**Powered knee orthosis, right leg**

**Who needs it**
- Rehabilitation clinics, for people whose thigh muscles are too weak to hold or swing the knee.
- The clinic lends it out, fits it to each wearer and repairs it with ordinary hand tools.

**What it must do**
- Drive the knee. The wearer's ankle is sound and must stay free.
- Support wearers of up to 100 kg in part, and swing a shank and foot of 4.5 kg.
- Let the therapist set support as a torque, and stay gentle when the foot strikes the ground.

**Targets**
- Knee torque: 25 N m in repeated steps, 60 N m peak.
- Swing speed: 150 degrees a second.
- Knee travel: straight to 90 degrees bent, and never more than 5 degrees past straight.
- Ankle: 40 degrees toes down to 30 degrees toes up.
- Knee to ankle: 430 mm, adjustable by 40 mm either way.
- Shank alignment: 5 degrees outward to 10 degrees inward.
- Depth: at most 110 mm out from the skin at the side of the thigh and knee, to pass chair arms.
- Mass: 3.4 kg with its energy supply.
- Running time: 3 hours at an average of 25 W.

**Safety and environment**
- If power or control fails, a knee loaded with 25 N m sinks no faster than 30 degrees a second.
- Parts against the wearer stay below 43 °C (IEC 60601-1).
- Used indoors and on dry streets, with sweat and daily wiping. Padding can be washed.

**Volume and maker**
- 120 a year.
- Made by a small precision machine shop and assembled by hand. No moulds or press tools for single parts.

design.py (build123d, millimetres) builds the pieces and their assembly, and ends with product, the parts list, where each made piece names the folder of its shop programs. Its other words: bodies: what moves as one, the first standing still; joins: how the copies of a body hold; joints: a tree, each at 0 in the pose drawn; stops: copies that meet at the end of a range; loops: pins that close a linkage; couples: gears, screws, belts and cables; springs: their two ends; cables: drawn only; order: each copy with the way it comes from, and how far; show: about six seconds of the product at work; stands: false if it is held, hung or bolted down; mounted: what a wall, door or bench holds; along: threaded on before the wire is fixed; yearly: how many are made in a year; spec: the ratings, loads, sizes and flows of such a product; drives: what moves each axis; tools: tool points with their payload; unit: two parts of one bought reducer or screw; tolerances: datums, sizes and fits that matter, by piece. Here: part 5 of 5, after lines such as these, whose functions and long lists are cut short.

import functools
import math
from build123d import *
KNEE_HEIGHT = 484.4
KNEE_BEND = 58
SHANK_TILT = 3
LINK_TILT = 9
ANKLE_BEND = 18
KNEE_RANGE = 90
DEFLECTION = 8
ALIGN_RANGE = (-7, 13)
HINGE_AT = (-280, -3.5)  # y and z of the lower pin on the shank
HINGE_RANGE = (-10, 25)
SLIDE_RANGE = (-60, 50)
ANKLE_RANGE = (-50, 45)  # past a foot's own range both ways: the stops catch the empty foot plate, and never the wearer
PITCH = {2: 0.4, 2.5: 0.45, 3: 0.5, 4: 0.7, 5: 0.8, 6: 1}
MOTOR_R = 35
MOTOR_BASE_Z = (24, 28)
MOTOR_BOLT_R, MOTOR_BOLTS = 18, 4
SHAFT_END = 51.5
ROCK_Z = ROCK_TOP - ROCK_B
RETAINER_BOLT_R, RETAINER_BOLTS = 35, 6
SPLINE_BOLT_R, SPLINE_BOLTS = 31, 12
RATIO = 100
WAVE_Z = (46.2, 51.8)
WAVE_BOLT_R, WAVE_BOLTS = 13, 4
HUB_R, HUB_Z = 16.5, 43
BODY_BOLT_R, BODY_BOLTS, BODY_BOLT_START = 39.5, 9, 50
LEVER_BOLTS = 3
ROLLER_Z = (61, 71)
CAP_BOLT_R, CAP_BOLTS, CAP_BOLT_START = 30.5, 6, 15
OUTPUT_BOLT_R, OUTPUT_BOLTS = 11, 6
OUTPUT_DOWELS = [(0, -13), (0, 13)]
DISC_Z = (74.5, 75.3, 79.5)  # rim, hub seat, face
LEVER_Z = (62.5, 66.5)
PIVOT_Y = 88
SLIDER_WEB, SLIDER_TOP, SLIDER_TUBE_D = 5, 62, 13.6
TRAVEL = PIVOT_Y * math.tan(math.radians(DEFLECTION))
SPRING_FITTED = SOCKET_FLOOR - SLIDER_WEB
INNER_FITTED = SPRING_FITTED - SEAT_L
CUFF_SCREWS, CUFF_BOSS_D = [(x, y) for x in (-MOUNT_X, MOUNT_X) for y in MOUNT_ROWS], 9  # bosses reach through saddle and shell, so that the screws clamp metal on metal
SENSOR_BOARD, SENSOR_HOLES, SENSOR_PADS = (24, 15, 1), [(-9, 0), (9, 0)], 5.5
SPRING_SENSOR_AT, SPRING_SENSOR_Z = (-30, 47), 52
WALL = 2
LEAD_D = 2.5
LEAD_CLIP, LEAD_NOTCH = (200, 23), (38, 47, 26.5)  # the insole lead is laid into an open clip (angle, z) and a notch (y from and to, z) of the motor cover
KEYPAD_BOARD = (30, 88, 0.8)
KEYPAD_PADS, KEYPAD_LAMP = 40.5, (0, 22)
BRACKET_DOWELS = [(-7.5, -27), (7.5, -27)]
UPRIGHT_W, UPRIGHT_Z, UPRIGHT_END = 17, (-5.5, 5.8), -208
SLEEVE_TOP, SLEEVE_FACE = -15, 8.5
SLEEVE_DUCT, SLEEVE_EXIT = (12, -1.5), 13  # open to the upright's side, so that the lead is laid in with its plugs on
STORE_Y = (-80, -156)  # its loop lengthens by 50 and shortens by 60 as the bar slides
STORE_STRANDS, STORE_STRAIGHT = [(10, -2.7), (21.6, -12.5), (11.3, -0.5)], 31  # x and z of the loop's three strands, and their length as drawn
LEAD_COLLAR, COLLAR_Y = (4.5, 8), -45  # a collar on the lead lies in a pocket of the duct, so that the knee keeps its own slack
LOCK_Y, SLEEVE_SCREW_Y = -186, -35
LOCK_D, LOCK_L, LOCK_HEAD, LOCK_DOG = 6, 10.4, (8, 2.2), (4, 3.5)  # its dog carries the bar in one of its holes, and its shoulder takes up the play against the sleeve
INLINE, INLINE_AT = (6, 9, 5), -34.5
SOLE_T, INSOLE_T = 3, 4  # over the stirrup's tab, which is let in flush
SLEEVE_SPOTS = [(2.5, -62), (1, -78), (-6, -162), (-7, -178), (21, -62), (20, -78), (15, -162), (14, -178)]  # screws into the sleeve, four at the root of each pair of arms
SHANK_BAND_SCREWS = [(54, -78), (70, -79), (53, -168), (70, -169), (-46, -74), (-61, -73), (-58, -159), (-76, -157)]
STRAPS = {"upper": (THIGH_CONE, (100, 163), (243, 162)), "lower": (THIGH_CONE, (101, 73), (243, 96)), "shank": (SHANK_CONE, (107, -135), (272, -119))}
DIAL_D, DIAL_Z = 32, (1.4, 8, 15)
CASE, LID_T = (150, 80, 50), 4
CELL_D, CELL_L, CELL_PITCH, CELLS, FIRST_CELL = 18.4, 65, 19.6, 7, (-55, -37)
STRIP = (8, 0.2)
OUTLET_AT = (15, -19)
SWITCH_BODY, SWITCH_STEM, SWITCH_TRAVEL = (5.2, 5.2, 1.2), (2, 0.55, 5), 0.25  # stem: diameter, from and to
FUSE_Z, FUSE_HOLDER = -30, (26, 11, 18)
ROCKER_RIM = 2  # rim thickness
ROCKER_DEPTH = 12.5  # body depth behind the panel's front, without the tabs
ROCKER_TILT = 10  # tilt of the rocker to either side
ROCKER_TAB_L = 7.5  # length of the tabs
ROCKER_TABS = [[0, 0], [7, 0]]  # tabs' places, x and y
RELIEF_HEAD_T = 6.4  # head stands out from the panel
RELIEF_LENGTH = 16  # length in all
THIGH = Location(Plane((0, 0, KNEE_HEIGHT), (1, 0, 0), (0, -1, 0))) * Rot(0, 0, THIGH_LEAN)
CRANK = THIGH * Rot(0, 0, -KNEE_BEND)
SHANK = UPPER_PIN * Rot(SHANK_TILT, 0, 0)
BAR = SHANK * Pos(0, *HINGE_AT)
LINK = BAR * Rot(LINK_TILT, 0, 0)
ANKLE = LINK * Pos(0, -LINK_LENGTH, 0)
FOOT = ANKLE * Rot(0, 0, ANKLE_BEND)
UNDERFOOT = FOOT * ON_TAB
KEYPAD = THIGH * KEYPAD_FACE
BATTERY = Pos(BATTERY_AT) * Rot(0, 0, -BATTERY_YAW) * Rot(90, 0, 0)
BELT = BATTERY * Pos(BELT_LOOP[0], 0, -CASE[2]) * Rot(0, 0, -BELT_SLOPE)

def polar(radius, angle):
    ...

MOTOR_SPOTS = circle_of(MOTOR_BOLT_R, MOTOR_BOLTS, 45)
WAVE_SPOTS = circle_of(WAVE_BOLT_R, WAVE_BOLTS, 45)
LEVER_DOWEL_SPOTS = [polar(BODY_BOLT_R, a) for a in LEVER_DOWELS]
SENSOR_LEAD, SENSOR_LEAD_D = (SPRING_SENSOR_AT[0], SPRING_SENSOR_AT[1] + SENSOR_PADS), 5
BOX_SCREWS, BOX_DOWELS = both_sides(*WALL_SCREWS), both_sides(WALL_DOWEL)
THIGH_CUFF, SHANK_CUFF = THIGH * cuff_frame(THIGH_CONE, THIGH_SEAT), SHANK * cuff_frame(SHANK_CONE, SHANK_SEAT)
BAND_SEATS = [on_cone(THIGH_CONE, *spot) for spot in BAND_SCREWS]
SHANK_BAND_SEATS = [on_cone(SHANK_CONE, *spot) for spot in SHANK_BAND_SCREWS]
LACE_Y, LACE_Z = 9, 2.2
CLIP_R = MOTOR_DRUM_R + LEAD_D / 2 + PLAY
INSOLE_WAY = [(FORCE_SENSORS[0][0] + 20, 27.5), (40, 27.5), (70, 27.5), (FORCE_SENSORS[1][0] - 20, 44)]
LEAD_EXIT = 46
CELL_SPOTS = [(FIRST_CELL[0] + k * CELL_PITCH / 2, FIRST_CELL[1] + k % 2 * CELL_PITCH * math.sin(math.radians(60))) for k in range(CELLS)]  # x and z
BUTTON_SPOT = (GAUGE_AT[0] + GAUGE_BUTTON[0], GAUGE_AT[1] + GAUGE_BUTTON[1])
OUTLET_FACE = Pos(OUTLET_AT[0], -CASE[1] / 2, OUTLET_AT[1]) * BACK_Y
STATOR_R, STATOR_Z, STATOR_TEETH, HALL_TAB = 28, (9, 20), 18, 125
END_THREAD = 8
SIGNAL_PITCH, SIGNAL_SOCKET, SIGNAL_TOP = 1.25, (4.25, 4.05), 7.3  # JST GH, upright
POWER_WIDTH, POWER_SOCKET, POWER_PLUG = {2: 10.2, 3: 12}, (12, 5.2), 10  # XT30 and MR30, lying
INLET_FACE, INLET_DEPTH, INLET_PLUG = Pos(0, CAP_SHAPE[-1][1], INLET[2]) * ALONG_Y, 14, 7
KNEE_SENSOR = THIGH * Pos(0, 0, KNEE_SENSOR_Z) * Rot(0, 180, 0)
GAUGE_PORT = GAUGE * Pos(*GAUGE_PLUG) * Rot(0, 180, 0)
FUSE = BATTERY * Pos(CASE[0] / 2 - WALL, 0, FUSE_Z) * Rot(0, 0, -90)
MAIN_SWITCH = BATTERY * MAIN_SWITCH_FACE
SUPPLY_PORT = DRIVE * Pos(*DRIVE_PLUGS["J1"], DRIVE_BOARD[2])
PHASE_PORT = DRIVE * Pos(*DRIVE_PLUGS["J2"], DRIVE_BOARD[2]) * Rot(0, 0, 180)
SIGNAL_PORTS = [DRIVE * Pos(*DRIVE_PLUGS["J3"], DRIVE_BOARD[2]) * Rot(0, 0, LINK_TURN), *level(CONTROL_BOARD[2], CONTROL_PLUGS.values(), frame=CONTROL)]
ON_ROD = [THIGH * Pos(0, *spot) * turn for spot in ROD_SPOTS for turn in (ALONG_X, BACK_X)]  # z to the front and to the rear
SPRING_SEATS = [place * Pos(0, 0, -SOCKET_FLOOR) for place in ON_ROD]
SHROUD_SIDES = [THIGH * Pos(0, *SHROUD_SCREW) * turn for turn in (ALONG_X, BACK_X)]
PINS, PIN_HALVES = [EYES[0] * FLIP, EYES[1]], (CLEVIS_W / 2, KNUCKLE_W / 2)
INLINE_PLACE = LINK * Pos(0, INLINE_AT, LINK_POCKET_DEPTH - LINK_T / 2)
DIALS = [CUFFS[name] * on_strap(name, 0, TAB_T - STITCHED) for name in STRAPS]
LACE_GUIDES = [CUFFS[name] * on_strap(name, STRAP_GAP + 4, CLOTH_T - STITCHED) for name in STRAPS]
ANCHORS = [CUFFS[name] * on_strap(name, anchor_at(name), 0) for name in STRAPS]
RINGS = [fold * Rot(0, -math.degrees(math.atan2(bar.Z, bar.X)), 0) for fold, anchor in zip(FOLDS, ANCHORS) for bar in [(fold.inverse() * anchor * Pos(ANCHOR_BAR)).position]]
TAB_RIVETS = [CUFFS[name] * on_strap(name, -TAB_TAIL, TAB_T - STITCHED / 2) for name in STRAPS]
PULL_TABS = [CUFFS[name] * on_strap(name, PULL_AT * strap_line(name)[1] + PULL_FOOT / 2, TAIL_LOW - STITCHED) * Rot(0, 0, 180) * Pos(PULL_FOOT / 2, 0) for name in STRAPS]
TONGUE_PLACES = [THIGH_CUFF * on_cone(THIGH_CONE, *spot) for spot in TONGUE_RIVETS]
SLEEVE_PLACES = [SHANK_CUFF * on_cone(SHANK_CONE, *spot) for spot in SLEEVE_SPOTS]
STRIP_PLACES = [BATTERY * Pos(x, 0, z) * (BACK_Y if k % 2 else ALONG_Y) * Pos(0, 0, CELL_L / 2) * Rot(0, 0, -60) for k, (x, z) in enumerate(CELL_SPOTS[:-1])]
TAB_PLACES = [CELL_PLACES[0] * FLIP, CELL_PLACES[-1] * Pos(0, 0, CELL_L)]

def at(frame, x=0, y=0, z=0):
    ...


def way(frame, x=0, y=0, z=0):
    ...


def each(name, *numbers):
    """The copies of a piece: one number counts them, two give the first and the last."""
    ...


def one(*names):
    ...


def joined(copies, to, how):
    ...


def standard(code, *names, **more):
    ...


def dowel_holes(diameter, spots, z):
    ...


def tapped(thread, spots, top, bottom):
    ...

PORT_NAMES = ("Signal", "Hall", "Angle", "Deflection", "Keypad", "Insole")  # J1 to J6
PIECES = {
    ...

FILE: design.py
    **standard("ISO7380 M5x6", "Ankle screw", finish="stainless steel"),
    **standard("ISO10642 M3x6", "Band screw", "Shank band screw", finish="stainless steel"),
    **standard("ISO10642 M3x8", "Retainer screw", "Guard screw", "Pin screw", finish="blackened steel"),
    **standard("ISO10642 M3x10", "Shank cuff screw", finish="stainless steel"),
    **standard("ISO10642 M3x10", "Bearing cap screw"),
    **standard("ISO10642 M3x12", "Mount cover screw", finish="stainless steel"),
    **standard("ISO10642 M3x20", "Rod screw"),
    **standard("ISO10642 M3x25", "Lever screw"),
    **standard("ISO10642 M4x6", "Sole screw", finish="stainless steel"),
    **standard("ISO10642 M4x8", "Sleeve foot screw", finish="stainless steel"),
    **standard("ISO10642 M4x10", "Disc screw", "Pedestal screw", finish="blackened steel"),
    **standard("ISO10642 M4x12", "Wall screw", "Bracket screw", "Cuff screw"),
    **standard("ISO10642 M4x14", "Bridge screw"),
    **standard("ISO10642 M4x18", "Clevis screw"),
    **standard("ISO10642 M5x16", "Mount screw"),
}
PIECES["Wave washer"]["flexible"] = True
PIECES["Motor stator"]["threads"] = tapped(4, MOTOR_SPOTS, ROCK_Z, MOTOR_BASE_Z[0])
PIECES["Lock screw"]["threads"] = [{"male": True, "d": LOCK_D, "pitch": PITCH[LOCK_D], "from": [0, 0, 0], "to": [0, 0, -LOCK_L]}]
PIECES["Motor rotor"]["threads"] = tapped(3, [(0, 0)], SHAFT_END, SHAFT_END - END_THREAD)
PIECES["Wave generator"]["threads"] = tapped(3, WAVE_SPOTS, *WAVE_Z)

STRAP_COPIES, TAB_COPIES = one("Upper strap", "Lower strap", "Shank strap"), one("Upper dial tab", "Lower dial tab", "Shank dial tab")
PATCH_COPIES = one("Upper hook patch", "Lower hook patch", "Shank hook patch")
SHANK_SCREWS = len(SLEEVE_SPOTS)
PORT_COPIES = [("Signal socket-1", "Signal plug-1"), ("Signal socket-2", "Signal plug-2"), *[one(f"{name} socket", f"{name} plug") for name in PORT_NAMES[1:]]]
SHANK_CLOTH = one("Shank front liner", "Shank rear liner", "Shank front cover", "Shank rear cover")

BODIES = {
    "thigh": one("Frame plate"),
    "drive": [*one("Thin bearing inner ring", "Motor adapter", "Motor stator", "Reducer housing", "Circular spline", "O-ring", "Roller bearing outer ring", "Bearing cap", "Shaft seal", "Lever", "Magnet arm", "Arm magnet"),
              *each("Motor screw", MOTOR_BOLTS), *each("Spline screw", SPLINE_BOLTS), *each("Housing screw", BODY_BOLTS - LEVER_BOLTS), *each("Bearing cap screw", CAP_BOLTS), *each("Lever dowel", 2), *each("Lever screw", LEVER_BOLTS), *each("Arm screw", 2)],
    "rotor": [*one("Motor rotor", "Shaft key", "Shaft hub", "Wave generator", "Shaft washer", "Shaft screw"), *each("Hub screw", WAVE_BOLTS)],
    "slider": [*one("Slider", "Pivot pin"), *each("Slider bush", 4)],
    "roller": one("Pivot roller"),
    "crank": [*one("Roller bearing inner ring", "Output flange", "Bearing spacer", "Flexspline", "Clamp ring", "Knee magnet", "Crank disc", "Offset bracket", "Clevis", "Crank guard", "Alignment pin", "Pin cap", "Pin screw", "Wave washer"),
              *each("Flexspline screw", OUTPUT_BOLTS), *each("Flexspline dowel", 2), *each("Flange dowel", 2), *each("Disc screw", OUTPUT_BOLTS), *each("Bracket dowel", 2), *each("Bracket screw", 3), *each("Clevis screw", 4), *each("Guard screw", 2)],
    "shank": [*one("Upright", "Shank sleeve", "Sleeve screw", "Cuff fairing", "Lead collar", "Shank shell", "Shank plate", "Shank pad", "Shank top binding", "Shank bottom binding", "Shank dial tab", "Shank strap", "Shank hook patch"), *SHANK_CLOTH,
              *each("Alignment bush", 2), *each("Sleeve foot screw", 2), *each("Sleeve insert", SHANK_SCREWS), *each("Shank cuff screw", SHANK_SCREWS), *each("Shank band screw", len(SHANK_BAND_SCREWS)), *each("Shank hook tape", 2), *each("Anchor rivet", 5, 6),
              *[f"{name}-3" for name in ("Tab washer", "Tab rivet", "Dial housing", "Lace guide", "Pull tab", "Strap ring", "Strap anchor")]],
    "lock": one("Lock screw"),
    "bar": [*one("Perforated bar"), *each("Hinge bush", 2)],
    "link": [*one("Ankle link", "Ankle bolt", "Ankle screw", "Hinge pin", "Ankle shim", "Lead socket", "Lead plug"), "Pin cap-2", "Pin screw-2", *each("Wave washer", 2, 3)],
    "foot": [*one("Stirrup", "Ankle bush", "Foot plate", "Insole"), *each("Sole screw", 3), *each("Force sensor", 2)],
    **{f"{name} knob": [f"Dial knob-{k}"] for k, name in enumerate(STRAPS, 1)},
    "button": one("Test button", "Test switch stem"),
    "rocker": one("Main switch rocker"),
}

# Every screw that goes into metal is set with medium threadlocker.
JOINS = [
    ["Shaft seal-1", "Bearing cap-1", "press"], ["Pivot pin-1", "Slider-1", "press"],
    *joined(each("Alignment bush", 2), "Upright-1", "press"), *joined(each("Hinge bush", 2), "Perforated bar-1", "press"), ["Ankle bush-1", "Stirrup-1", "press"],
    # the dowels are m6 in H7; they and the ball bushes are set with retaining compound
    *joined([*each("Flexspline dowel", 2), *each("Flange dowel", 2)], "Output flange-1", "glue"), *joined(each("Lever dowel", 2), "Reducer housing-1", "glue"),
    *joined(each("Wall dowel", 2), "Frame plate-1", "glue"), *joined(each("Bracket dowel", 2), "Crank disc-1", "glue"), *joined(each("Slider bush", 4), "Slider-1", "glue"),
    *joined(each("Flexspline dowel", 2), "Flexspline-1", "glue"),  # its holes are wider; the hub is screwed down while the compound is wet, so that both dowels bear
    ["Bridge dowel-1", "Rear spring wall-1", "glue"], ["Bridge dowel-2", "Front spring wall-1", "glue"], *joined(each("Pedestal dowel", 2), "Stop bridge-1", "glue"),
    # the inserts are knurled and melted in
    *joined(each("Motor cover insert", 2), "Motor cover-1", "press"), *joined(each("Shell insert", 2), "Main shell-1", "press"),
    *joined(each("Sleeve insert", SHANK_SCREWS), "Shank sleeve-1", "press"), *joined(each("Lid insert", 4), "Battery lid-1", "press"),
    ["Motor floor-1", "Motor cover-1", "glue"], ["Lead socket-1", "Ankle link-1", "glue"],
    ["Knee magnet-1", "Output flange-1", "glue"], ["Arm magnet-1", "Magnet arm-1", "glue"], *joined(each("Stop pad", 2), "Stop bridge-1", "glue"), ["Thermal pad-1", "Frame plate-1", "glue"],
    *joined([*one("Supply socket", "Phase socket", "Signal socket"), *each("Brake resistor", 2)], "Drive board-1", "solder"), *joined([socket for socket, _ in PORT_COPIES[1:]], "Control board-1", "solder"),
    ["Outer cover-1", "Main shell-1", "snap"], ["Power socket-1", "Cable cap-1", "snap"], *joined(one("Keypad board", "Keypad bezel"), "Main shell-1", "glue"),
    *joined([*one("Keypad bezel", "Round key", "Oval key"), *each("Oblong key", 3)], "Keypad foil-1", "glue"),
    *[join for rim in one("Thigh top binding", "Thigh bottom binding") for join in joined(one("Thigh front liner", "Thigh rear liner", "Thigh cover"), rim, "sew")],
    *joined(one("Knee pad", "Knee cover"), "Thigh bottom binding-1", "sew"), ["Plate pad-1", "Thigh front liner-1", "sew"], ["Shank pad-1", "Shank front liner-1", "sew"],
    *[join for rim in one("Shank top binding", "Shank bottom binding") for join in joined(SHANK_CLOTH, rim, "sew")], ["Cuff fairing-1", "Shank sleeve-1", "glue"],
    # Nothing is sewn to a shell. Each lies in the pocket of cover and liner, and comes out of it for washing, wing by wing, through the thigh cover's window or between the shank's two covers.
    *joined(each("Thigh hook tape", 2), "Backing plate-1", "glue"), *joined(each("Shank hook tape", 2), "Shank plate-1", "glue"),
    *joined(each("Thigh hook tape", 2), "Plate pad-1", "sew"), *joined(each("Shank hook tape", 2), "Shank pad-1", "sew"),
    *[[f"Dial housing-{k}", tab, "sew"] for k, tab in enumerate(TAB_COPIES, 1)],
    *[join for k, (band, patch) in enumerate(zip(STRAP_COPIES, PATCH_COPIES), 1) for join in (
        [f"Lace guide-{k}", band, "sew"], [f"Pull tab-{k}", patch, "sew"], [f"Strap ring-{k}", f"Strap anchor-{k}", "tie"], [f"Strap ring-{k}", band, "tie"],  # the webbing goes round the ring's bars
        [patch, band, "sew"])],
    *joined([*each("Force sensor", 2), "Insole-1"], "Foot plate-1", "glue"),
    *[[f"Cell strip-{k}", f"Cell-{k + n}", "weld"] for k in range(1, CELLS) for n in (0, 1)], ["Cell tab-1", "Cell-1", "weld"], ["Cell tab-2", f"Cell-{CELLS}", "weld"],
    *[join for holder in each("Cell holder", 2) for join in joined(each("Cell", CELLS), holder, "glue")],
    *joined(one("Protection board", "Fuse holder"), "Battery case-1", "glue"), *joined(one("Strain relief", "Main switch"), "Battery case-1", "snap"),
    *joined([*one("Gauge panel"), *each("Light pipe", 5)], "Battery lid-1", "glue"), *joined(one("Test switch", "Gauge socket"), "Gauge board-1", "solder"), ["Test button-1", "Test switch stem-1", "glue"],
    *joined(one("Buckle socket", "Buckle plug"), "Waist belt-1", "sew"),  # at the plug the belt runs through the two slots, where its length is set
]

LOCK_TURNS = (4, 14)  # to free the bar, to come out
KNEE_AXIS = way(THIGH, z=-1)
JOINTS = [
    {"name": "deflection", "type": "hinge", "on": "thigh", "moves": "drive", "at": at(THIGH), "axis": KNEE_AXIS, "range": [-DEFLECTION, DEFLECTION]},
    {"name": "slider", "type": "slide", "on": "thigh", "moves": "slider", "at": at(ON_ROD[0]), "axis": way(THIGH, x=1), "range": [-round(TRAVEL, 2), round(TRAVEL, 2)]},
    {"name": "roller", "type": "hinge", "on": "slider", "moves": "roller", "at": at(THIGH, 0, PIVOT_Y, SLIDER_TOP), "axis": KNEE_AXIS},
    {"name": "rotor", "type": "hinge", "on": "drive", "moves": "rotor", "at": at(THIGH, z=HUB_Z), "axis": KNEE_AXIS},
    {"name": "knee", "type": "hinge", "on": "drive", "moves": "crank", "at": at(THIGH, z=sum(ROLLER_Z) / 2), "axis": KNEE_AXIS, "range": [-KNEE_BEND, KNEE_RANGE - KNEE_BEND]},
    {"name": "alignment", "type": "hinge", "on": "crank", "moves": "shank", "at": at(SHANK), "axis": way(SHANK, x=1), "range": [a - SHANK_TILT for a in ALIGN_RANGE], "holds_by": ["Wave washer-1", "Alignment bush-1"]},
    {"name": "lock", "type": "screw", "on": "shank", "moves": "lock", "at": at(SHANK, 0, LOCK_Y, SLEEVE_FACE), "axis": way(SHANK, z=1), "pitch": PITCH[LOCK_D], "range": [0, 360 * LOCK_TURNS[1]], "comes_out": True},
    {"name": "length", "type": "slide", "on": "shank", "moves": "bar", "at": at(SHANK, 0, UPRIGHT_END, HINGE_AT[1]), "axis": way(SHANK, y=1), "range": list(SLIDE_RANGE), "after": {"lock": 360 * LOCK_TURNS[0]}, "comes_out": True,
     "holds_by": ["Lock screw-1", "Perforated bar-1"]},
    {"name": "lower hinge", "type": "hinge", "on": "bar", "moves": "link", "at": at(BAR), "axis": way(BAR, x=1), "range": [a - LINK_TILT for a in HINGE_RANGE], "holds_by": ["Wave washer-2", "Hinge bush-1"]},
    {"name": "ankle", "type": "hinge", "on": "link", "moves": "foot", "at": at(ANKLE), "axis": way(ANKLE, z=1), "range": [a - ANKLE_BEND for a in ANKLE_RANGE], "holds_by": ["Wave washer-3", "Stirrup-1"]},
    *[{"name": f"{name} dial", "type": "hinge", "on": "shank" if name == "shank" else "thigh", "moves": f"{name} knob", "at": at(place, z=DIAL_Z[1]), "axis": way(place, z=1), "holds_by": [f"Dial knob-{k}", f"Dial housing-{k}"]}
      for k, (name, place) in enumerate(zip(STRAPS, DIALS), 1)],
    {"name": "charge test", "type": "slide", "on": "thigh", "moves": "button", "at": at(BATTERY, *BUTTON_SPOT), "axis": way(BATTERY, z=-1), "range": [0, SWITCH_TRAVEL], "holds_by": "hand"},
    {"name": "main switch", "type": "hinge", "on": "thigh", "moves": "rocker", "at": at(MAIN_SWITCH, z=ROCKER_RIM / 2), "axis": way(MAIN_SWITCH, y=1), "range": [0, 2 * ROCKER_TILT], "holds_by": one("Main switch rocker", "Main switch")},
]
STOPS = [
    *[{"joint": "slider", "at": side * round(TRAVEL, 2), "between": one("Slider", wall)} for wall, side in (("Rear spring wall", -1), ("Front spring wall", 1))],
    *[{"joint": "alignment", "at": a - SHANK_TILT, "between": one("Upright", "Clevis")} for a in ALIGN_RANGE],
    {"joint": "length", "at": SLIDE_RANGE[1], "between": one("Perforated bar", "Upright")},
    *[{"joint": "lower hinge", "at": a - LINK_TILT, "between": one("Ankle link", "Perforated bar")} for a in HINGE_RANGE],
    *[{"joint": "ankle", "at": a - ANKLE_BEND, "between": one("Stirrup", "Ankle link")} for a in ANKLE_RANGE],
    *[{"joint": "charge test", "at": end, "between": one("Test switch stem", "Test switch")} for end in (0, SWITCH_TRAVEL)],
]


def on_body(body, frame, *points):
    return [(body, Vector(at(frame, *point))) for point in points]


def cable(d, finish, *legs):
    """A cable through the points of its legs; it heads from the point before to the point after."""
    points = [point for leg in legs for point in leg]
    spots = [spot for _, spot in points]
    heads = [((here - before).normalized() if here != before else Vector()) + ((after - here).normalized() if here != after else Vector()) for before, here, after in zip([spots[0], *spots], spots, [*spots[1:], spots[-1]])]
    return {"d": d, "finish": finish, "through": [[body, list(spot), [round(v, 4) for v in head.normalized()]] for (body, spot), head in zip(points, heads)]}


def inside(*points):
    return on_body("thigh", THIGH, *points)


def in_box(*points):
    return on_body("thigh", BATTERY, *points)


def in_duct(*ys):
    return [(SLEEVE_DUCT[0], y, SLEEVE_DUCT[1]) for y in ys]


def into(port, rise=5):
    return on_body("thigh", SIGNAL_PORTS[port], (0, 0, SIGNAL_TOP + rise), (0, 0, SIGNAL_TOP))


PLUG_BACK = POWER_SOCKET[0] / 2 + POWER_PLUG
MOTOR_TAB = THIGH * Rot(0, 0, HALL_TAB) * Pos(MOTOR_R, 0, MOTOR_BASE_Z[0])
SERVICE_R, SERVICE_Y, SERVICE_Z = 12, 146.5, (19.5, 24.8)  # one turn of the supply lead between the posts, so that the inlet can be drawn out of its cap
SERVICE_LOOP = [(SERVICE_R + x, SERVICE_Y + y, SERVICE_Z[0] + (SERVICE_Z[1] - SERVICE_Z[0]) * k / 8) for k in range(9) for x, y in [polar(SERVICE_R, 180 + 45 * k)]]
STORE_BENDS = [sum(STORE_Y) / 2 + side * STORE_STRAIGHT / 2 for side in (1, -1)]

def store_bend(start, end, y, side):
    """A half turn of the insole lead, from one strand of its loop to the next."""
    middle, half = (Vector(start) + Vector(end)) / 2, (Vector(end) - Vector(start)) / 2
    steps = [(1, -0.25), *[polar(1, 15 + 30 * k) for k in range(6)], (-1, -0.25)]
    return [(spot.X, y + side * half.length * along, spot.Y) for across, along in steps for spot in [middle - half * across]]


STORE_LOOP = [*store_bend(*STORE_STRANDS[:2], STORE_BENDS[0], 1), *store_bend(*STORE_STRANDS[1:], STORE_BENDS[1], -1)]
BOARD_TOP = WALL - CASE[2] + 1.6  # of the protection board
GAUGE_LOOP = [(55, -19, BOARD_TOP), (55, -17, -41), (55.5, -9, -39), (56, 12, -40), (56, 19, -38), (56, 21.5, -32.5), (56, 19, -27), (56, 12, -25), (55, -10, -29), (54, -21, -28)]
POWER_D, RELIEF_TAIL = 6.5, RELIEF_LENGTH - RELIEF_HEAD_T
CABLES = [
    # supply
    cable(POWER_D, "black rubber", on_body("thigh", BATTERY * OUTLET_FACE, (0, 0, -RELIEF_TAIL), (0, 0, 18)), on_body("thigh", Pos(0, 0, KNEE_HEIGHT), (-325, -72, 298), (-279, -84, 266), (-207, -62, 230)),
          on_body("thigh", THIGH * INLET_FACE, (0, 0, 32), (0, 0, INLET_PLUG + 0.8))),
    cable(4, "red rubber", on_body("thigh", THIGH * INLET_FACE, (0, 0, -INLET_DEPTH), (0, 0, -24)), inside((0, SERVICE_Y + 10, SERVICE_Z[0]), *SERVICE_LOOP), on_body("thigh", SUPPLY_PORT, (0, PLUG_BACK + 9, 2.6), (0, PLUG_BACK, 2.6))),
    # motor phases and Hall sensors: they leave the stator's base above the rotor, and their slack lies behind the motor cover's guard wall
    *[cable(1.8, "black rubber", on_body("drive", MOTOR_TAB, *[(x, 2 * k - 3.8, z) for x, z in ((3.5, 2), (7.5, 1), (10.5, -5))]), inside((-12, 43.5, 12.5 - 2 * k)),
            on_body("thigh", PHASE_PORT, *[(3.5 * (k - 1), PLUG_BACK + y, z) for y, z in ((6, 9), (3.5, 3.6), (0, 2.6))])) for k in range(3)],
    cable(2, "grey rubber", on_body("drive", MOTOR_TAB, (3.5, 3.2, 2), (8, 3.2, 1), (11.5, 3.2, -5)),
          inside((-28, 46, 10), (-23, 60, 9), (-25, 115, 10), (-23, 135, 14), (-8, 143, 23), (-4, 143, 35), (4, 141, 42), (28, 134, 42), (37, 133, 51), (33, 130, 63), (21, 126, 68)), into(2)),
    # link between the boards
    cable(2, "grey rubber", into(0, 3)[::-1], inside((-13, 111, 12.5), (-21, 119, 12.5), (-23, 133, 18), (-12, 146, 22), (-5, 147, 33), (-11, 146, 42), (-28, 143, 42), (-37, 141, 51), (-33, 138, 63), (-20, 134, 68)), into(1)),
    # angle sensors and keypad
    cable(2, "grey rubber", on_body("thigh", KNEE_SENSOR, (0, SENSOR_PADS, 2), (0, 14, 1.3)), inside((1, 36, 82.3), (14, 52, 80), (15, 70, 78), (3, 105, 74), (0, 119, 70)), into(3)),
    cable(2, "grey rubber", inside((*SENSOR_LEAD, SPRING_SENSOR_Z), (*SENSOR_LEAD, 24), (-30, 62, 13), (-29, 115, 13), (-26, 138, 14), (-12, 151, 21), (-6, 151, 33), (-13, 151, 45), (-30, 149, 45), (-40, 145, 54), (-36, 132, 67), (-22, 125, 69)), into(4)),
    cable(2, "grey rubber", on_body("thigh", KEYPAD, (0, KEYPAD_PADS, -KEYPAD_BOARD[2]), (0, KEYPAD_PADS, -8)), inside((30, 135, 66), (21, 134, 69)), into(5)),
    # insole: the leads of both sensors are spliced into one, which is taped to the stirrup and ends in the link's pocket, where it is unplugged to take the foot off
    cable(1.2, "black rubber", on_body("foot", UNDERFOOT, *[(x, y, SOLE_T + 1) for x, y in (*INSOLE_WAY[:2], (LEAD_EXIT, 22))])),
    cable(1.2, "black rubber", on_body("foot", UNDERFOOT, *[(x, y, SOLE_T + 1) for x, y in (*INSOLE_WAY[:1:-1], (54, 27.5), (LEAD_EXIT, 22))])),
    cable(LEAD_D, "black rubber", on_body("foot", UNDERFOOT, (LEAD_EXIT, 22, SOLE_T + 1.5), (LEAD_EXIT, 8, SOLE_T + 1.5)), on_body("foot", FOOT, (41, -53, -4.5), (32, -46, -3), (12, -33, -3.5), (-7, -10, -6.7)),
          on_body("link", LINK, (-8.5, -64, -7), (-3.5, -55.5, -6.3), (-1, -50, -3.2)), on_body("link", INLINE_PLACE, (0, -INLINE[1], -INLINE[2] / 2))),
    cable(LEAD_D, "black rubber", on_body("link", INLINE_PLACE, (0, INLINE[1], -INLINE[2] / 2)), on_body("link", LINK, (0, -21, -3.8), (0, -14, -8)), on_body("bar", BAR, (0, 0, -11.5), (1, 20, -5)),
          on_body("shank", SHANK, (7, -236, -7.5), *in_duct(UPRIGHT_END - 8, UPRIGHT_END + 4, STORE_Y[1] - 2), *STORE_LOOP, *in_duct(STORE_Y[0] + 2, COLLAR_Y, SLEEVE_TOP - 14), (16, SLEEVE_TOP - 4, SLEEVE_DUCT[1])),
          on_body("crank", CRANK, (23, -90, 17), (27, -85, 26), (34, -80, 25), (35, -75, 13), (28, -68, 2), (12, -56, 0)),  # slack for the knee's whole swing
          inside((-40, -28, 15), *[(*polar(CLIP_R + abs(a) / 30, LEAD_CLIP[0] + a), LEAD_CLIP[1]) for a in (8, 0, -8)], (-CLIP_R - 0.2, 10, 23.5), (-CLIP_R - 0.2, 32, 27), (-41.8, 42, 28.5), (-35.5, 52, 24), (-33.5, 64, 13), (-34, 82, 10),
                 (-34, 118, 10), (-29, 143, 10), (-15, 156, 14), (-6, 156, 24), (-3, 155.5, 34), (8, 152, 42.5), (30, 148, 43), (39, 146, 54), (33, 142, 70), (10, 136, 72)), into(6)),
    # battery box: plus runs through fuse, protection board and main switch
    cable(2, "red rubber", on_body("thigh", TAB_PLACES[1], (6, 0, STRIP[1]), (11, 0, 1)), in_box((26, 33, -34), (54, 30, -32)), on_body("thigh", FUSE, *[(-FUSE_HOLDER[0] / 2 - reach, -FUSE_HOLDER[1] / 2, 0) for reach in (8, 0)])),
    cable(2, "red rubber", on_body("thigh", FUSE, *[(FUSE_HOLDER[0] / 2 + reach, -FUSE_HOLDER[1] / 2, 0) for reach in (0, 6)]), in_box((61, -24, -36), (58, -24, BOARD_TOP))),
    cable(2, "red rubber", in_box((44, -21, BOARD_TOP), (44, -20, -36), (44, -6, -25)), on_body("thigh", MAIN_SWITCH, *[(*ROCKER_TABS[0], -ROCKER_DEPTH - ROCKER_TAB_L - reach) for reach in (10, 0)])),
    cable(2, "red rubber", on_body("thigh", MAIN_SWITCH, *[(*ROCKER_TABS[1], -ROCKER_DEPTH - ROCKER_TAB_L - reach) for reach in (0, 12)]), in_box((40, -12, -18), (22, -21, -18), (OUTLET_AT[0] + 1, -30.4, -18))),
    cable(2, "black rubber", on_body("thigh", TAB_PLACES[0], (6, 0, STRIP[1]), (14, 0, 2)), in_box((10, -35, -40), (24, -31, -38), (32, -22, -41), (32, -21, BOARD_TOP))),
    cable(2, "black rubber", in_box((50, -21, BOARD_TOP), (50, -21, -38), (40, -25, -28), (24, -27, -22), (17, -27, -21), (OUTLET_AT[0], -30.4, -20.5))),
    # the gauge's two cores lie in a long loop, so that the lid is lifted clear before they are unplugged
    *[cable(1, finish, in_box(*[(x + beside, y, z) for x, y, z in GAUGE_LOOP]), on_body("thigh", GAUGE_PORT, *[(-beside, 0, SIGNAL_TOP + rise) for rise in (5, 0)]))
      for finish, beside in (("red rubber", SIGNAL_PITCH / 2), ("black rubber", -SIGNAL_PITCH / 2))],
    cable(1.5, "white rubber", in_box((32, 21, BOARD_TOP), (32, 21, -40), (24, 12, -33), (CELL_SPOTS[-1][0] + CELL_D / 2, 8, CELL_SPOTS[-1][1]))),  # thermistor
    *[cable(1, "white rubber", on_body("thigh", place, (CELL_PITCH / 2, 0, STRIP[1] + 0.4)), in_box((CELL_SPOTS[k][0] + 8, side * 34.5, -35), *[(x, side * 35.5, z) for x in (CELL_SPOTS[k][0] + 16, CELL_SPOTS[k][0] + 21, 20, 24)], (34 + k, side * 29, z), (36 + k, side * 24.5, BOARD_TOP)))
      for k, place in enumerate(STRIP_PLACES) for side, z in [((-1) ** k, -45 + 0.6 * k)]],  # balance leads
    # laces
    *[cable(0.8, "black plastic", on_body(body, dial, (DIAL_D / 2, -LACE_Y, LACE_Z)), on_body(body, guide, (-3.5, -LACE_Y, LACE_Z), (4, -LACE_Y, LACE_Z), (7, 0, LACE_Z), (4, LACE_Y, LACE_Z), (-3.5, LACE_Y, LACE_Z)), on_body(body, dial, (DIAL_D / 2, LACE_Y, LACE_Z)))
      for body, dial, guide in zip(("thigh", "thigh", "shank"), DIALS, LACE_GUIDES)],
]


def put(copies, frame=None, travel=30, **axis):
    return {"put": copies, "from": way(frame, **axis), "travel": travel} if frame else {"put": copies}


def group(name, *steps):
    return {"group": name, "steps": list(steps)}


def outside(copies, travel=30):
    return put(copies, THIGH, travel, z=1)


def leg_side(copies, travel=30):
    return put(copies, THIGH, travel, z=-1)


def in_cuff(copies):
    """Down through the thigh cuff's mouth, then outward."""
    return {"put": copies, "path": [[60 * v for v in way(THIGH, z=-1)], [300 * v for v in way(THIGH, y=1)]]}


def singly(name, places, first=1, side=1, travel=20):
    return [put([f"{name}-{k}"], place, travel, z=side) for k, place in enumerate(places, first)]


def plugged(port):
    return put(list(PORT_COPIES[port]), SIGNAL_PORTS[port], 15, z=1)


def wound(*copies):
    return [{"put": [copy], "in_place": "wound"} for copy in copies]


def riveted(k):
    """Dial and ring number k."""
    return [put([TAB_COPIES[k]], DIALS[k], z=1), put([f"Tab washer-{k + 1}"], TAB_RIVETS[k], z=1), put([f"Tab rivet-{k + 1}"], TAB_RIVETS[k], z=1), put([f"Dial housing-{k + 1}", f"Dial knob-{k + 1}"], DIALS[k], z=1),
            put([f"Strap ring-{k + 1}"], RINGS[k], z=1), *wound(f"Strap anchor-{k + 1}"), put(each("Anchor rivet", 2 * k + 1, 2 * k + 2), ANCHORS[k], z=1)]


def strapped(k):
    return [*wound(STRAP_COPIES[k], PATCH_COPIES[k]), put([f"Lace guide-{k + 1}"], LACE_GUIDES[k], z=1), put([f"Pull tab-{k + 1}"], PULL_TABS[k], z=1)]


def pinned(k, pin):
    return [put(one(pin), PINS[k], 40, z=-1), put([f"Pin cap-{k + 1}"], PINS[k], z=1), put([f"Pin screw-{k + 1}"], PINS[k], z=1)]


ORDER = [
    # frame, rocking bearing and motor
    put(one("Frame plate")), outside(one("Thin bearing outer ring", "Thin bearing balls", "Thin bearing inner ring")), outside(one("Bearing retainer")), outside(each("Retainer screw", RETAINER_BOLTS)),
    outside(one("Motor adapter")), leg_side(one("Motor stator", "Motor rotor"), 60), outside(each("Motor screw", MOTOR_BOLTS)), put(one("Shaft key"), THIGH, 10, x=1),
    group("wave", put(one("Wave generator")), leg_side(one("Shaft hub")), leg_side(each("Hub screw", WAVE_BOLTS))),
    outside(["@wave"]), outside(one("Shaft washer")), outside(one("Shaft screw")),
    # reducer and output bearing
    group("gear", put(one("Reducer housing")), outside(one("Roller bearing outer ring", "Roller bearing inner ring")), outside(one("Bearing cap")), outside(each("Bearing cap screw", CAP_BOLTS)), outside(one("Shaft seal")),
          outside(one("Output flange")), leg_side(each("Flexspline dowel", 2)), leg_side(one("Bearing spacer")), leg_side(one("Flexspline")), leg_side(one("Clamp ring")), leg_side(each("Flexspline screw", OUTPUT_BOLTS)),
          leg_side(one("Circular spline")), leg_side(each("Spline screw", SPLINE_BOLTS)), leg_side(one("O-ring")), outside([*one("Knee magnet"), *each("Flange dowel", 2), *each("Lever dowel", 2)])),
    outside(["@gear"], 50), outside(each("Housing screw", BODY_BOLTS - LEVER_BOLTS), 40),
    # series springs: all eight go on free, the inner ones first; the rod screws bite, and are drawn up in turn until the walls seat on the rods
    group("springs", put(one("Slider")), *singly("Slider bush", ON_ROD, travel=30), outside(one("Pivot roller")), outside(one("Pivot pin")), put(each("Guide rod", 2), THIGH, 90, x=1),
          *singly("Inner spring", SPRING_SEATS, side=-1, travel=45), *singly("Series spring", SPRING_SEATS, side=-1, travel=45),
          put(one("Front spring wall"), THIGH, x=1), put(one("Rear spring wall"), THIGH, x=-1), *singly("Rod screw", ON_ROD, travel=25)),
    outside(each("Wall dowel", 2)), outside(["@springs"], 50), leg_side(each("Wall screw", len(BOX_SCREWS))),
    outside(one("Sensor holder"), 50), outside(one("Sensor board")), outside(each("Spring sensor screw", 2), 40),
    group("lever", put(one("Magnet arm")), leg_side(one("Arm magnet")), outside(one("Lever")), leg_side(each("Arm screw", 2))),
    outside(["@lever"]), outside(each("Lever screw", LEVER_BOLTS), 40),
    group("stops", put(one("Stop bridge")), outside([*each("Stop pad", 2), *each("Pedestal dowel", 2)])), outside(each("Bridge dowel", 2)), outside(["@stops"]), outside(each("Bridge screw", 2)),
    # drive board, inlet and motor cover: the brake resistors are screwed down on heat paste before they are soldered, and the inlet is plugged in while the frame's leg side is open
    leg_side(each("Brake resistor", 2)), leg_side(each("Resistor screw", 2)),
    group("servo", put(one("Drive board")), leg_side(one("Supply socket", "Supply plug")), leg_side(one("Phase socket", "Phase plug")), plugged(0)),
    leg_side([*one("Thermal pad"), *each("Short spacer", 4)]), leg_side(["@servo"]), leg_side(each("Drive board screw", 4)),
    group("inlet", put(one("Cable cap")), put(one("Power socket", "Power plug"), THIGH, y=1)), outside(["@inlet"], 40), outside(each("Shell screw", 3, 4)),
    group("motor cover", put(one("Motor cover")), leg_side(one("Motor floor")), *singly("Motor cover insert", SHROUD_SIDES)), leg_side(["@motor cover"], 70), leg_side(each("Motor cover screw", 3), 40),
    leg_side(one("Cuff mount"), 50), outside(each("Mount screw", 4)), leg_side(one("Mount cover"), 50), *singly("Mount cover screw", SHROUD_SIDES),
    group("thigh cuff", put(one("Thigh shell")), in_cuff(one("Backing plate")), *singly("Band screw", [THIGH_CUFF * seat for seat in BAND_SEATS]), *riveted(0), *riveted(1),
          in_cuff(each("Thigh hook tape", 2)), *wound(*one("Thigh front liner", "Thigh rear liner", "Knee pad", "Thigh cover", "Knee cover", "Thigh top binding", "Thigh bottom binding"))),
    # the cuff's screws are driven through its open side, before tongue and straps close it
    leg_side(["@thigh cuff"], 50), leg_side(each("Cuff screw", len(CUFF_SCREWS)), 220), in_cuff(one("Plate pad")),
    *singly("Tongue spacer", TONGUE_PLACES, side=-1), put(one("Thigh tongue"), THIGH_CUFF, 250, z=1), *singly("Tongue rivet", TONGUE_PLACES), *strapped(0), *strapped(1),
    # control board, crank and covers
    group("controller", put(one("Control board")), *[plugged(port) for port in range(1, 7)]),
    outside(each("Long spacer", 4)), outside(["@controller"]), outside(each("Control board screw", 4)),
    outside(one("Crank disc")), outside([*each("Disc screw", OUTPUT_BOLTS), *each("Bracket dowel", 2)]), outside(one("Drum cover"), 50),
    group("knee sensor", put(one("Sensor arm")), leg_side(["Sensor board-2"]), leg_side(each("Knee sensor screw", 2))), outside(["@knee sensor"]), outside(one("Pedestal screw")),
    group("keys", put(one("Keypad foil")), put([*one("Keypad bezel", "Round key", "Oval key"), *each("Oblong key", 3)], KEYPAD, z=1)),
    group("shell", put(one("Main shell")), outside(each("Shell insert", 2)), put(one("Keypad board"), KEYPAD, z=1), put(["@keys"], KEYPAD, z=1)),
    outside(["@shell"], 60), outside([*each("Lug screw", 2), *each("Shell screw", 2)], 60),
    group("bracket", put(one("Offset bracket")), put(one("Clevis"), CRANK, y=-1), put(each("Clevis screw", 4), CRANK, 25, y=1)),
    outside(["@bracket"], 90), outside(each("Bracket screw", 3)), outside(one("Crank guard"), 70), put(each("Guard screw", 2), CRANK, 15, x=-1),
    outside(one("Outer cover")), outside(each("Cover screw", 2)),
    # shank and its cuff
    group("shank cuff", put(one("Shank shell")), *riveted(2)),
    group("sleeve", put(one("Shank sleeve")), *singly("Sleeve insert", SLEEVE_PLACES, side=-1), put(["@shank cuff"], SHANK, z=-1), put(one("Shank plate"), SHANK_CUFF, 250, z=1), *singly("Shank cuff screw", SLEEVE_PLACES, side=-1),
          *singly("Shank band screw", [SHANK_CUFF * seat for seat in SHANK_BAND_SEATS]), put(each("Shank hook tape", 2), SHANK_CUFF, 10, x=-1),
          *wound(*SHANK_CLOTH, *one("Shank top binding", "Shank bottom binding", "Shank pad")), *strapped(2),
          {"put": one("Lead collar"), "path": [[SLEEVE_DUCT[0] * v for v in way(SHANK, x=-1)], [60 * v for v in way(SHANK, y=1)]]}, put(one("Cuff fairing"), SHANK, x=1, z=1)),
    # each wave washer is stuck to its bush with grease, and goes into the fork with the eye
    group("upright", put(one("Upright")), put(["Alignment bush-1"], SHANK, x=1), put(["Alignment bush-2"], SHANK, x=-1), put(["Wave washer-1"], SHANK, x=1), put(["@sleeve"], SHANK, 220, y=-1),
          put([*one("Sleeve screw"), *each("Sleeve foot screw", 2)], SHANK, z=1)),
    put(["@upright"], SHANK, 40, y=-1), *pinned(0, "Alignment pin"),
    # foot, ankle and bar
    group("sole", put(one("Stirrup")), put(one("Ankle bush"), FOOT, z=1), put(one("Foot plate"), UNDERFOOT, 10, z=1), put([*each("Sole screw", 3), *each("Force sensor", 2)], UNDERFOOT, 10, z=1), put(one("Insole"), UNDERFOOT, 10, z=1),
          put(one("Ankle shim"), FOOT, z=1), put(["Wave washer-3"], FOOT, 10, z=-1)),
    group("bar", put(one("Perforated bar")), put(["Hinge bush-1"], BAR, x=1), put(["Hinge bush-2"], BAR, x=-1), put(["Wave washer-2"], BAR, x=1), put(one("Ankle link"), LINK, y=-1), *pinned(1, "Hinge pin"),
          put(one("Lead socket", "Lead plug"), LINK, z=-1), put(["@sole"], ANKLE, y=-1), put(one("Ankle bolt"), ANKLE, z=1), put(one("Ankle screw"), ANKLE, z=-1)),
    put(["@bar"], SHANK, 120, y=-1), put(one("Lock screw"), SHANK, z=1),
    # battery box and belt
    group("pack", put(one("Cell")), put(["Cell holder-1"], BATTERY, y=-1), put(["Cell holder-2"], BATTERY, y=1), put(each("Cell", 2, CELLS), BATTERY, 70, y=1), *singly("Cell strip", STRIP_PLACES), *singly("Cell tab", TAB_PLACES)),
    group("gauge", put(one("Gauge board")), put(one("Gauge socket", "Gauge plug"), BATTERY, z=-1), put(one("Test switch", "Test switch stem"), BATTERY, z=1), put(one("Test button"), BATTERY, z=1)),
    group("battery lid", put(one("Battery lid")), put(each("Lid insert", 4), BATTERY, z=-1), put(each("Light pipe", 5), BATTERY, z=1), put(one("Gauge panel"), BATTERY, z=1), put(["@gauge"], BATTERY, z=-1), put(each("Gauge screw", 2), BATTERY, z=-1)),
    group("battery", put(one("Battery case")), put([*one("Protection board", "Fuse holder")], BATTERY, 50, z=1), put(["@pack"], BATTERY, 50, z=1), put(one("Strain relief"), BATTERY, y=-1), put(one("Main switch", "Main switch rocker"), BATTERY, y=1), put(["@battery lid"], BATTERY, z=1),
          put(each("Case screw", 4), BATTERY, 45, z=-1), {"put": one("Waist belt"), "in_place": "threaded"}, put(one("Buckle socket", "Buckle plug"), BELT, x=1)),
    put(["@battery"], Pos(), 100, z=1),
]

product = {
    "name": "Powered knee orthosis",
    "yearly": 120,
    "pieces": PIECES,
    "bodies": BODIES,
    "joins": JOINS,
    "tolerances": {
        "Reducer housing": {"features": dowel_holes(3, LEVER_DOWEL_SPOTS, LEVER_Z[0] - 2)},
        "Lever": {"features": dowel_holes(3, LEVER_DOWEL_SPOTS, LEVER_Z[0] + 2)},
        "Output flange": {"features": dowel_holes(3, OUTPUT_DOWELS, DISC_Z[1] - 2)},
        "Crank disc": {"features": dowel_holes(3, OUTPUT_DOWELS, DISC_Z[1] + 2) + dowel_holes(4, BRACKET_DOWELS, DISC_Z[2] - 2)},
        "Offset bracket": {"features": dowel_holes(4, BRACKET_DOWELS, DISC_Z[2] + 2)},
    },
    "joints": JOINTS,
    "stops": STOPS,
    "loops": [{"between": ["drive", "roller"], "type": "slot", "at": at(THIGH, 0, PIVOT_Y, sum(LEVER_Z) / 2), "axis": KNEE_AXIS, "along": way(THIGH, y=1)}],
    "couples": [{"follows": "rotor", "drive": "knee", "ratio": -RATIO, "between": one("Wave generator", "Flexspline"), "unit": True}],
    "springs": [{"copy": f"{name}-{k}", "from": ["thigh", at(seat)], "to": ["slider", at(seat, z=fitted)]}
                for name, fitted in (("Series spring", SPRING_FITTED), ("Inner spring", INNER_FITTED)) for k, seat in enumerate(SPRING_SEATS, 1)],
    "drives": [{"joint": "knee", "by": one("Motor stator", "Motor rotor"), "rated": 32, "peak": 60, "speed": 170, "brake": False}],
    "tools": [{"on": "Ankle link-1", "at": at(ANKLE), "payload_kg": 4.5}],  # the wearer's shank and foot, all taken at the ankle

    # Supply rails
    #   25.2 V, 28.7 V when full, 10 A at most: seven 18650 cells, 10 A fuse, protection board, main switch, power cable, inlet, XT30 on the drive board.
    #     The charger ends at 4.1 V a cell and takes the same plug, so the brace is never worn while it charges.
    #     Braking charges the pack. From 29.3 V, which is 4.19 V a cell, a chopper on the drive board burns up to 128 W in two resistors on the frame; braking at 60 N m and full speed returns 101 W.
    #   12 V, 0.05 A: regulator on the drive board, for the gate drivers and the chopper, and through a second one 3.3 V for the current sensors
    #   5 V, 0.5 A: step-down converter on the control board, fed through a 0.5 A fuse and the link cable, for the Hall sensors and the 3.3 V regulator
    #   3.3 V, 0.3 A: regulator on the control board, for the controller and its radio, the stop latch with its guards, the angle sensors, keypad and insole
    # Motor, 7 A and 13.3 A at peak: three half bridges on the drive board, through three phase wires and MR30. No holding brake, no fan.
    #   Shunts in two phases read the current both ways, and their sum is the third's. Comparators shut the bridges off above 13.8 A in any of the three.
    # Heat: air passes the rotor and the drive board through slots in the covers' rear walls. One thermistor lies in the winding, and one on the drive board over the frame.
    # Control board, each socket with its own number of poles: link J1, Hall sensors and winding J2, knee angle J3, spring deflection J4, keypad J5, heel and toe sensors J6.
    # Stop: the round key, whose contact is normally closed, a broken keypad lead, the watchdog, a reset, a winding at 100 C, a frame at 48 C and a supply under 18 V each clear a latch, without the controller.
    #   The latch then holds all three low-side transistors on and drops a relay on the drive board, whose break contacts join the three phases. The relay also drops when the supply fails.
    #   So the motor is shorted with or without power, and lets a loaded knee down slowly. A buzzer warns of heat and of a pack under 23 V. The latch is set again only while the wearer holds the oval key.
    "cables": CABLES,
    "order": ORDER,
    "show": [
        {"move": {"knee": -KNEE_BEND + 4, "ankle": -ANKLE_BEND}, "seconds": 1.2},
        {"move": {"deflection": 6, "ankle": 0, "lower hinge": -4}, "seconds": 0.8},
        {"move": {"deflection": 0, "knee": 10, "ankle": -30, "lower hinge": 0, "alignment": 3}, "seconds": 1.2},
        {"move": {"knee": -KNEE_BEND + 4, "ankle": -ANKLE_BEND, "alignment": 0}, "seconds": 1},
        {"move": {"knee": 30, "deflection": -4, "ankle": 0}, "seconds": 1.2},
        {"move": {"knee": 0, "deflection": 0}, "seconds": 0.6},
    ],
    "stands": False,
    "mounted": one("Thigh shell", "Waist belt"),
    "spec": {
        "grams": 3400,
        "volts": 25.2,
        "watts": 25,
        "run_hours": 3,
        "loads": [{"joint": "knee", "newton_metres": 60}],
    },
}
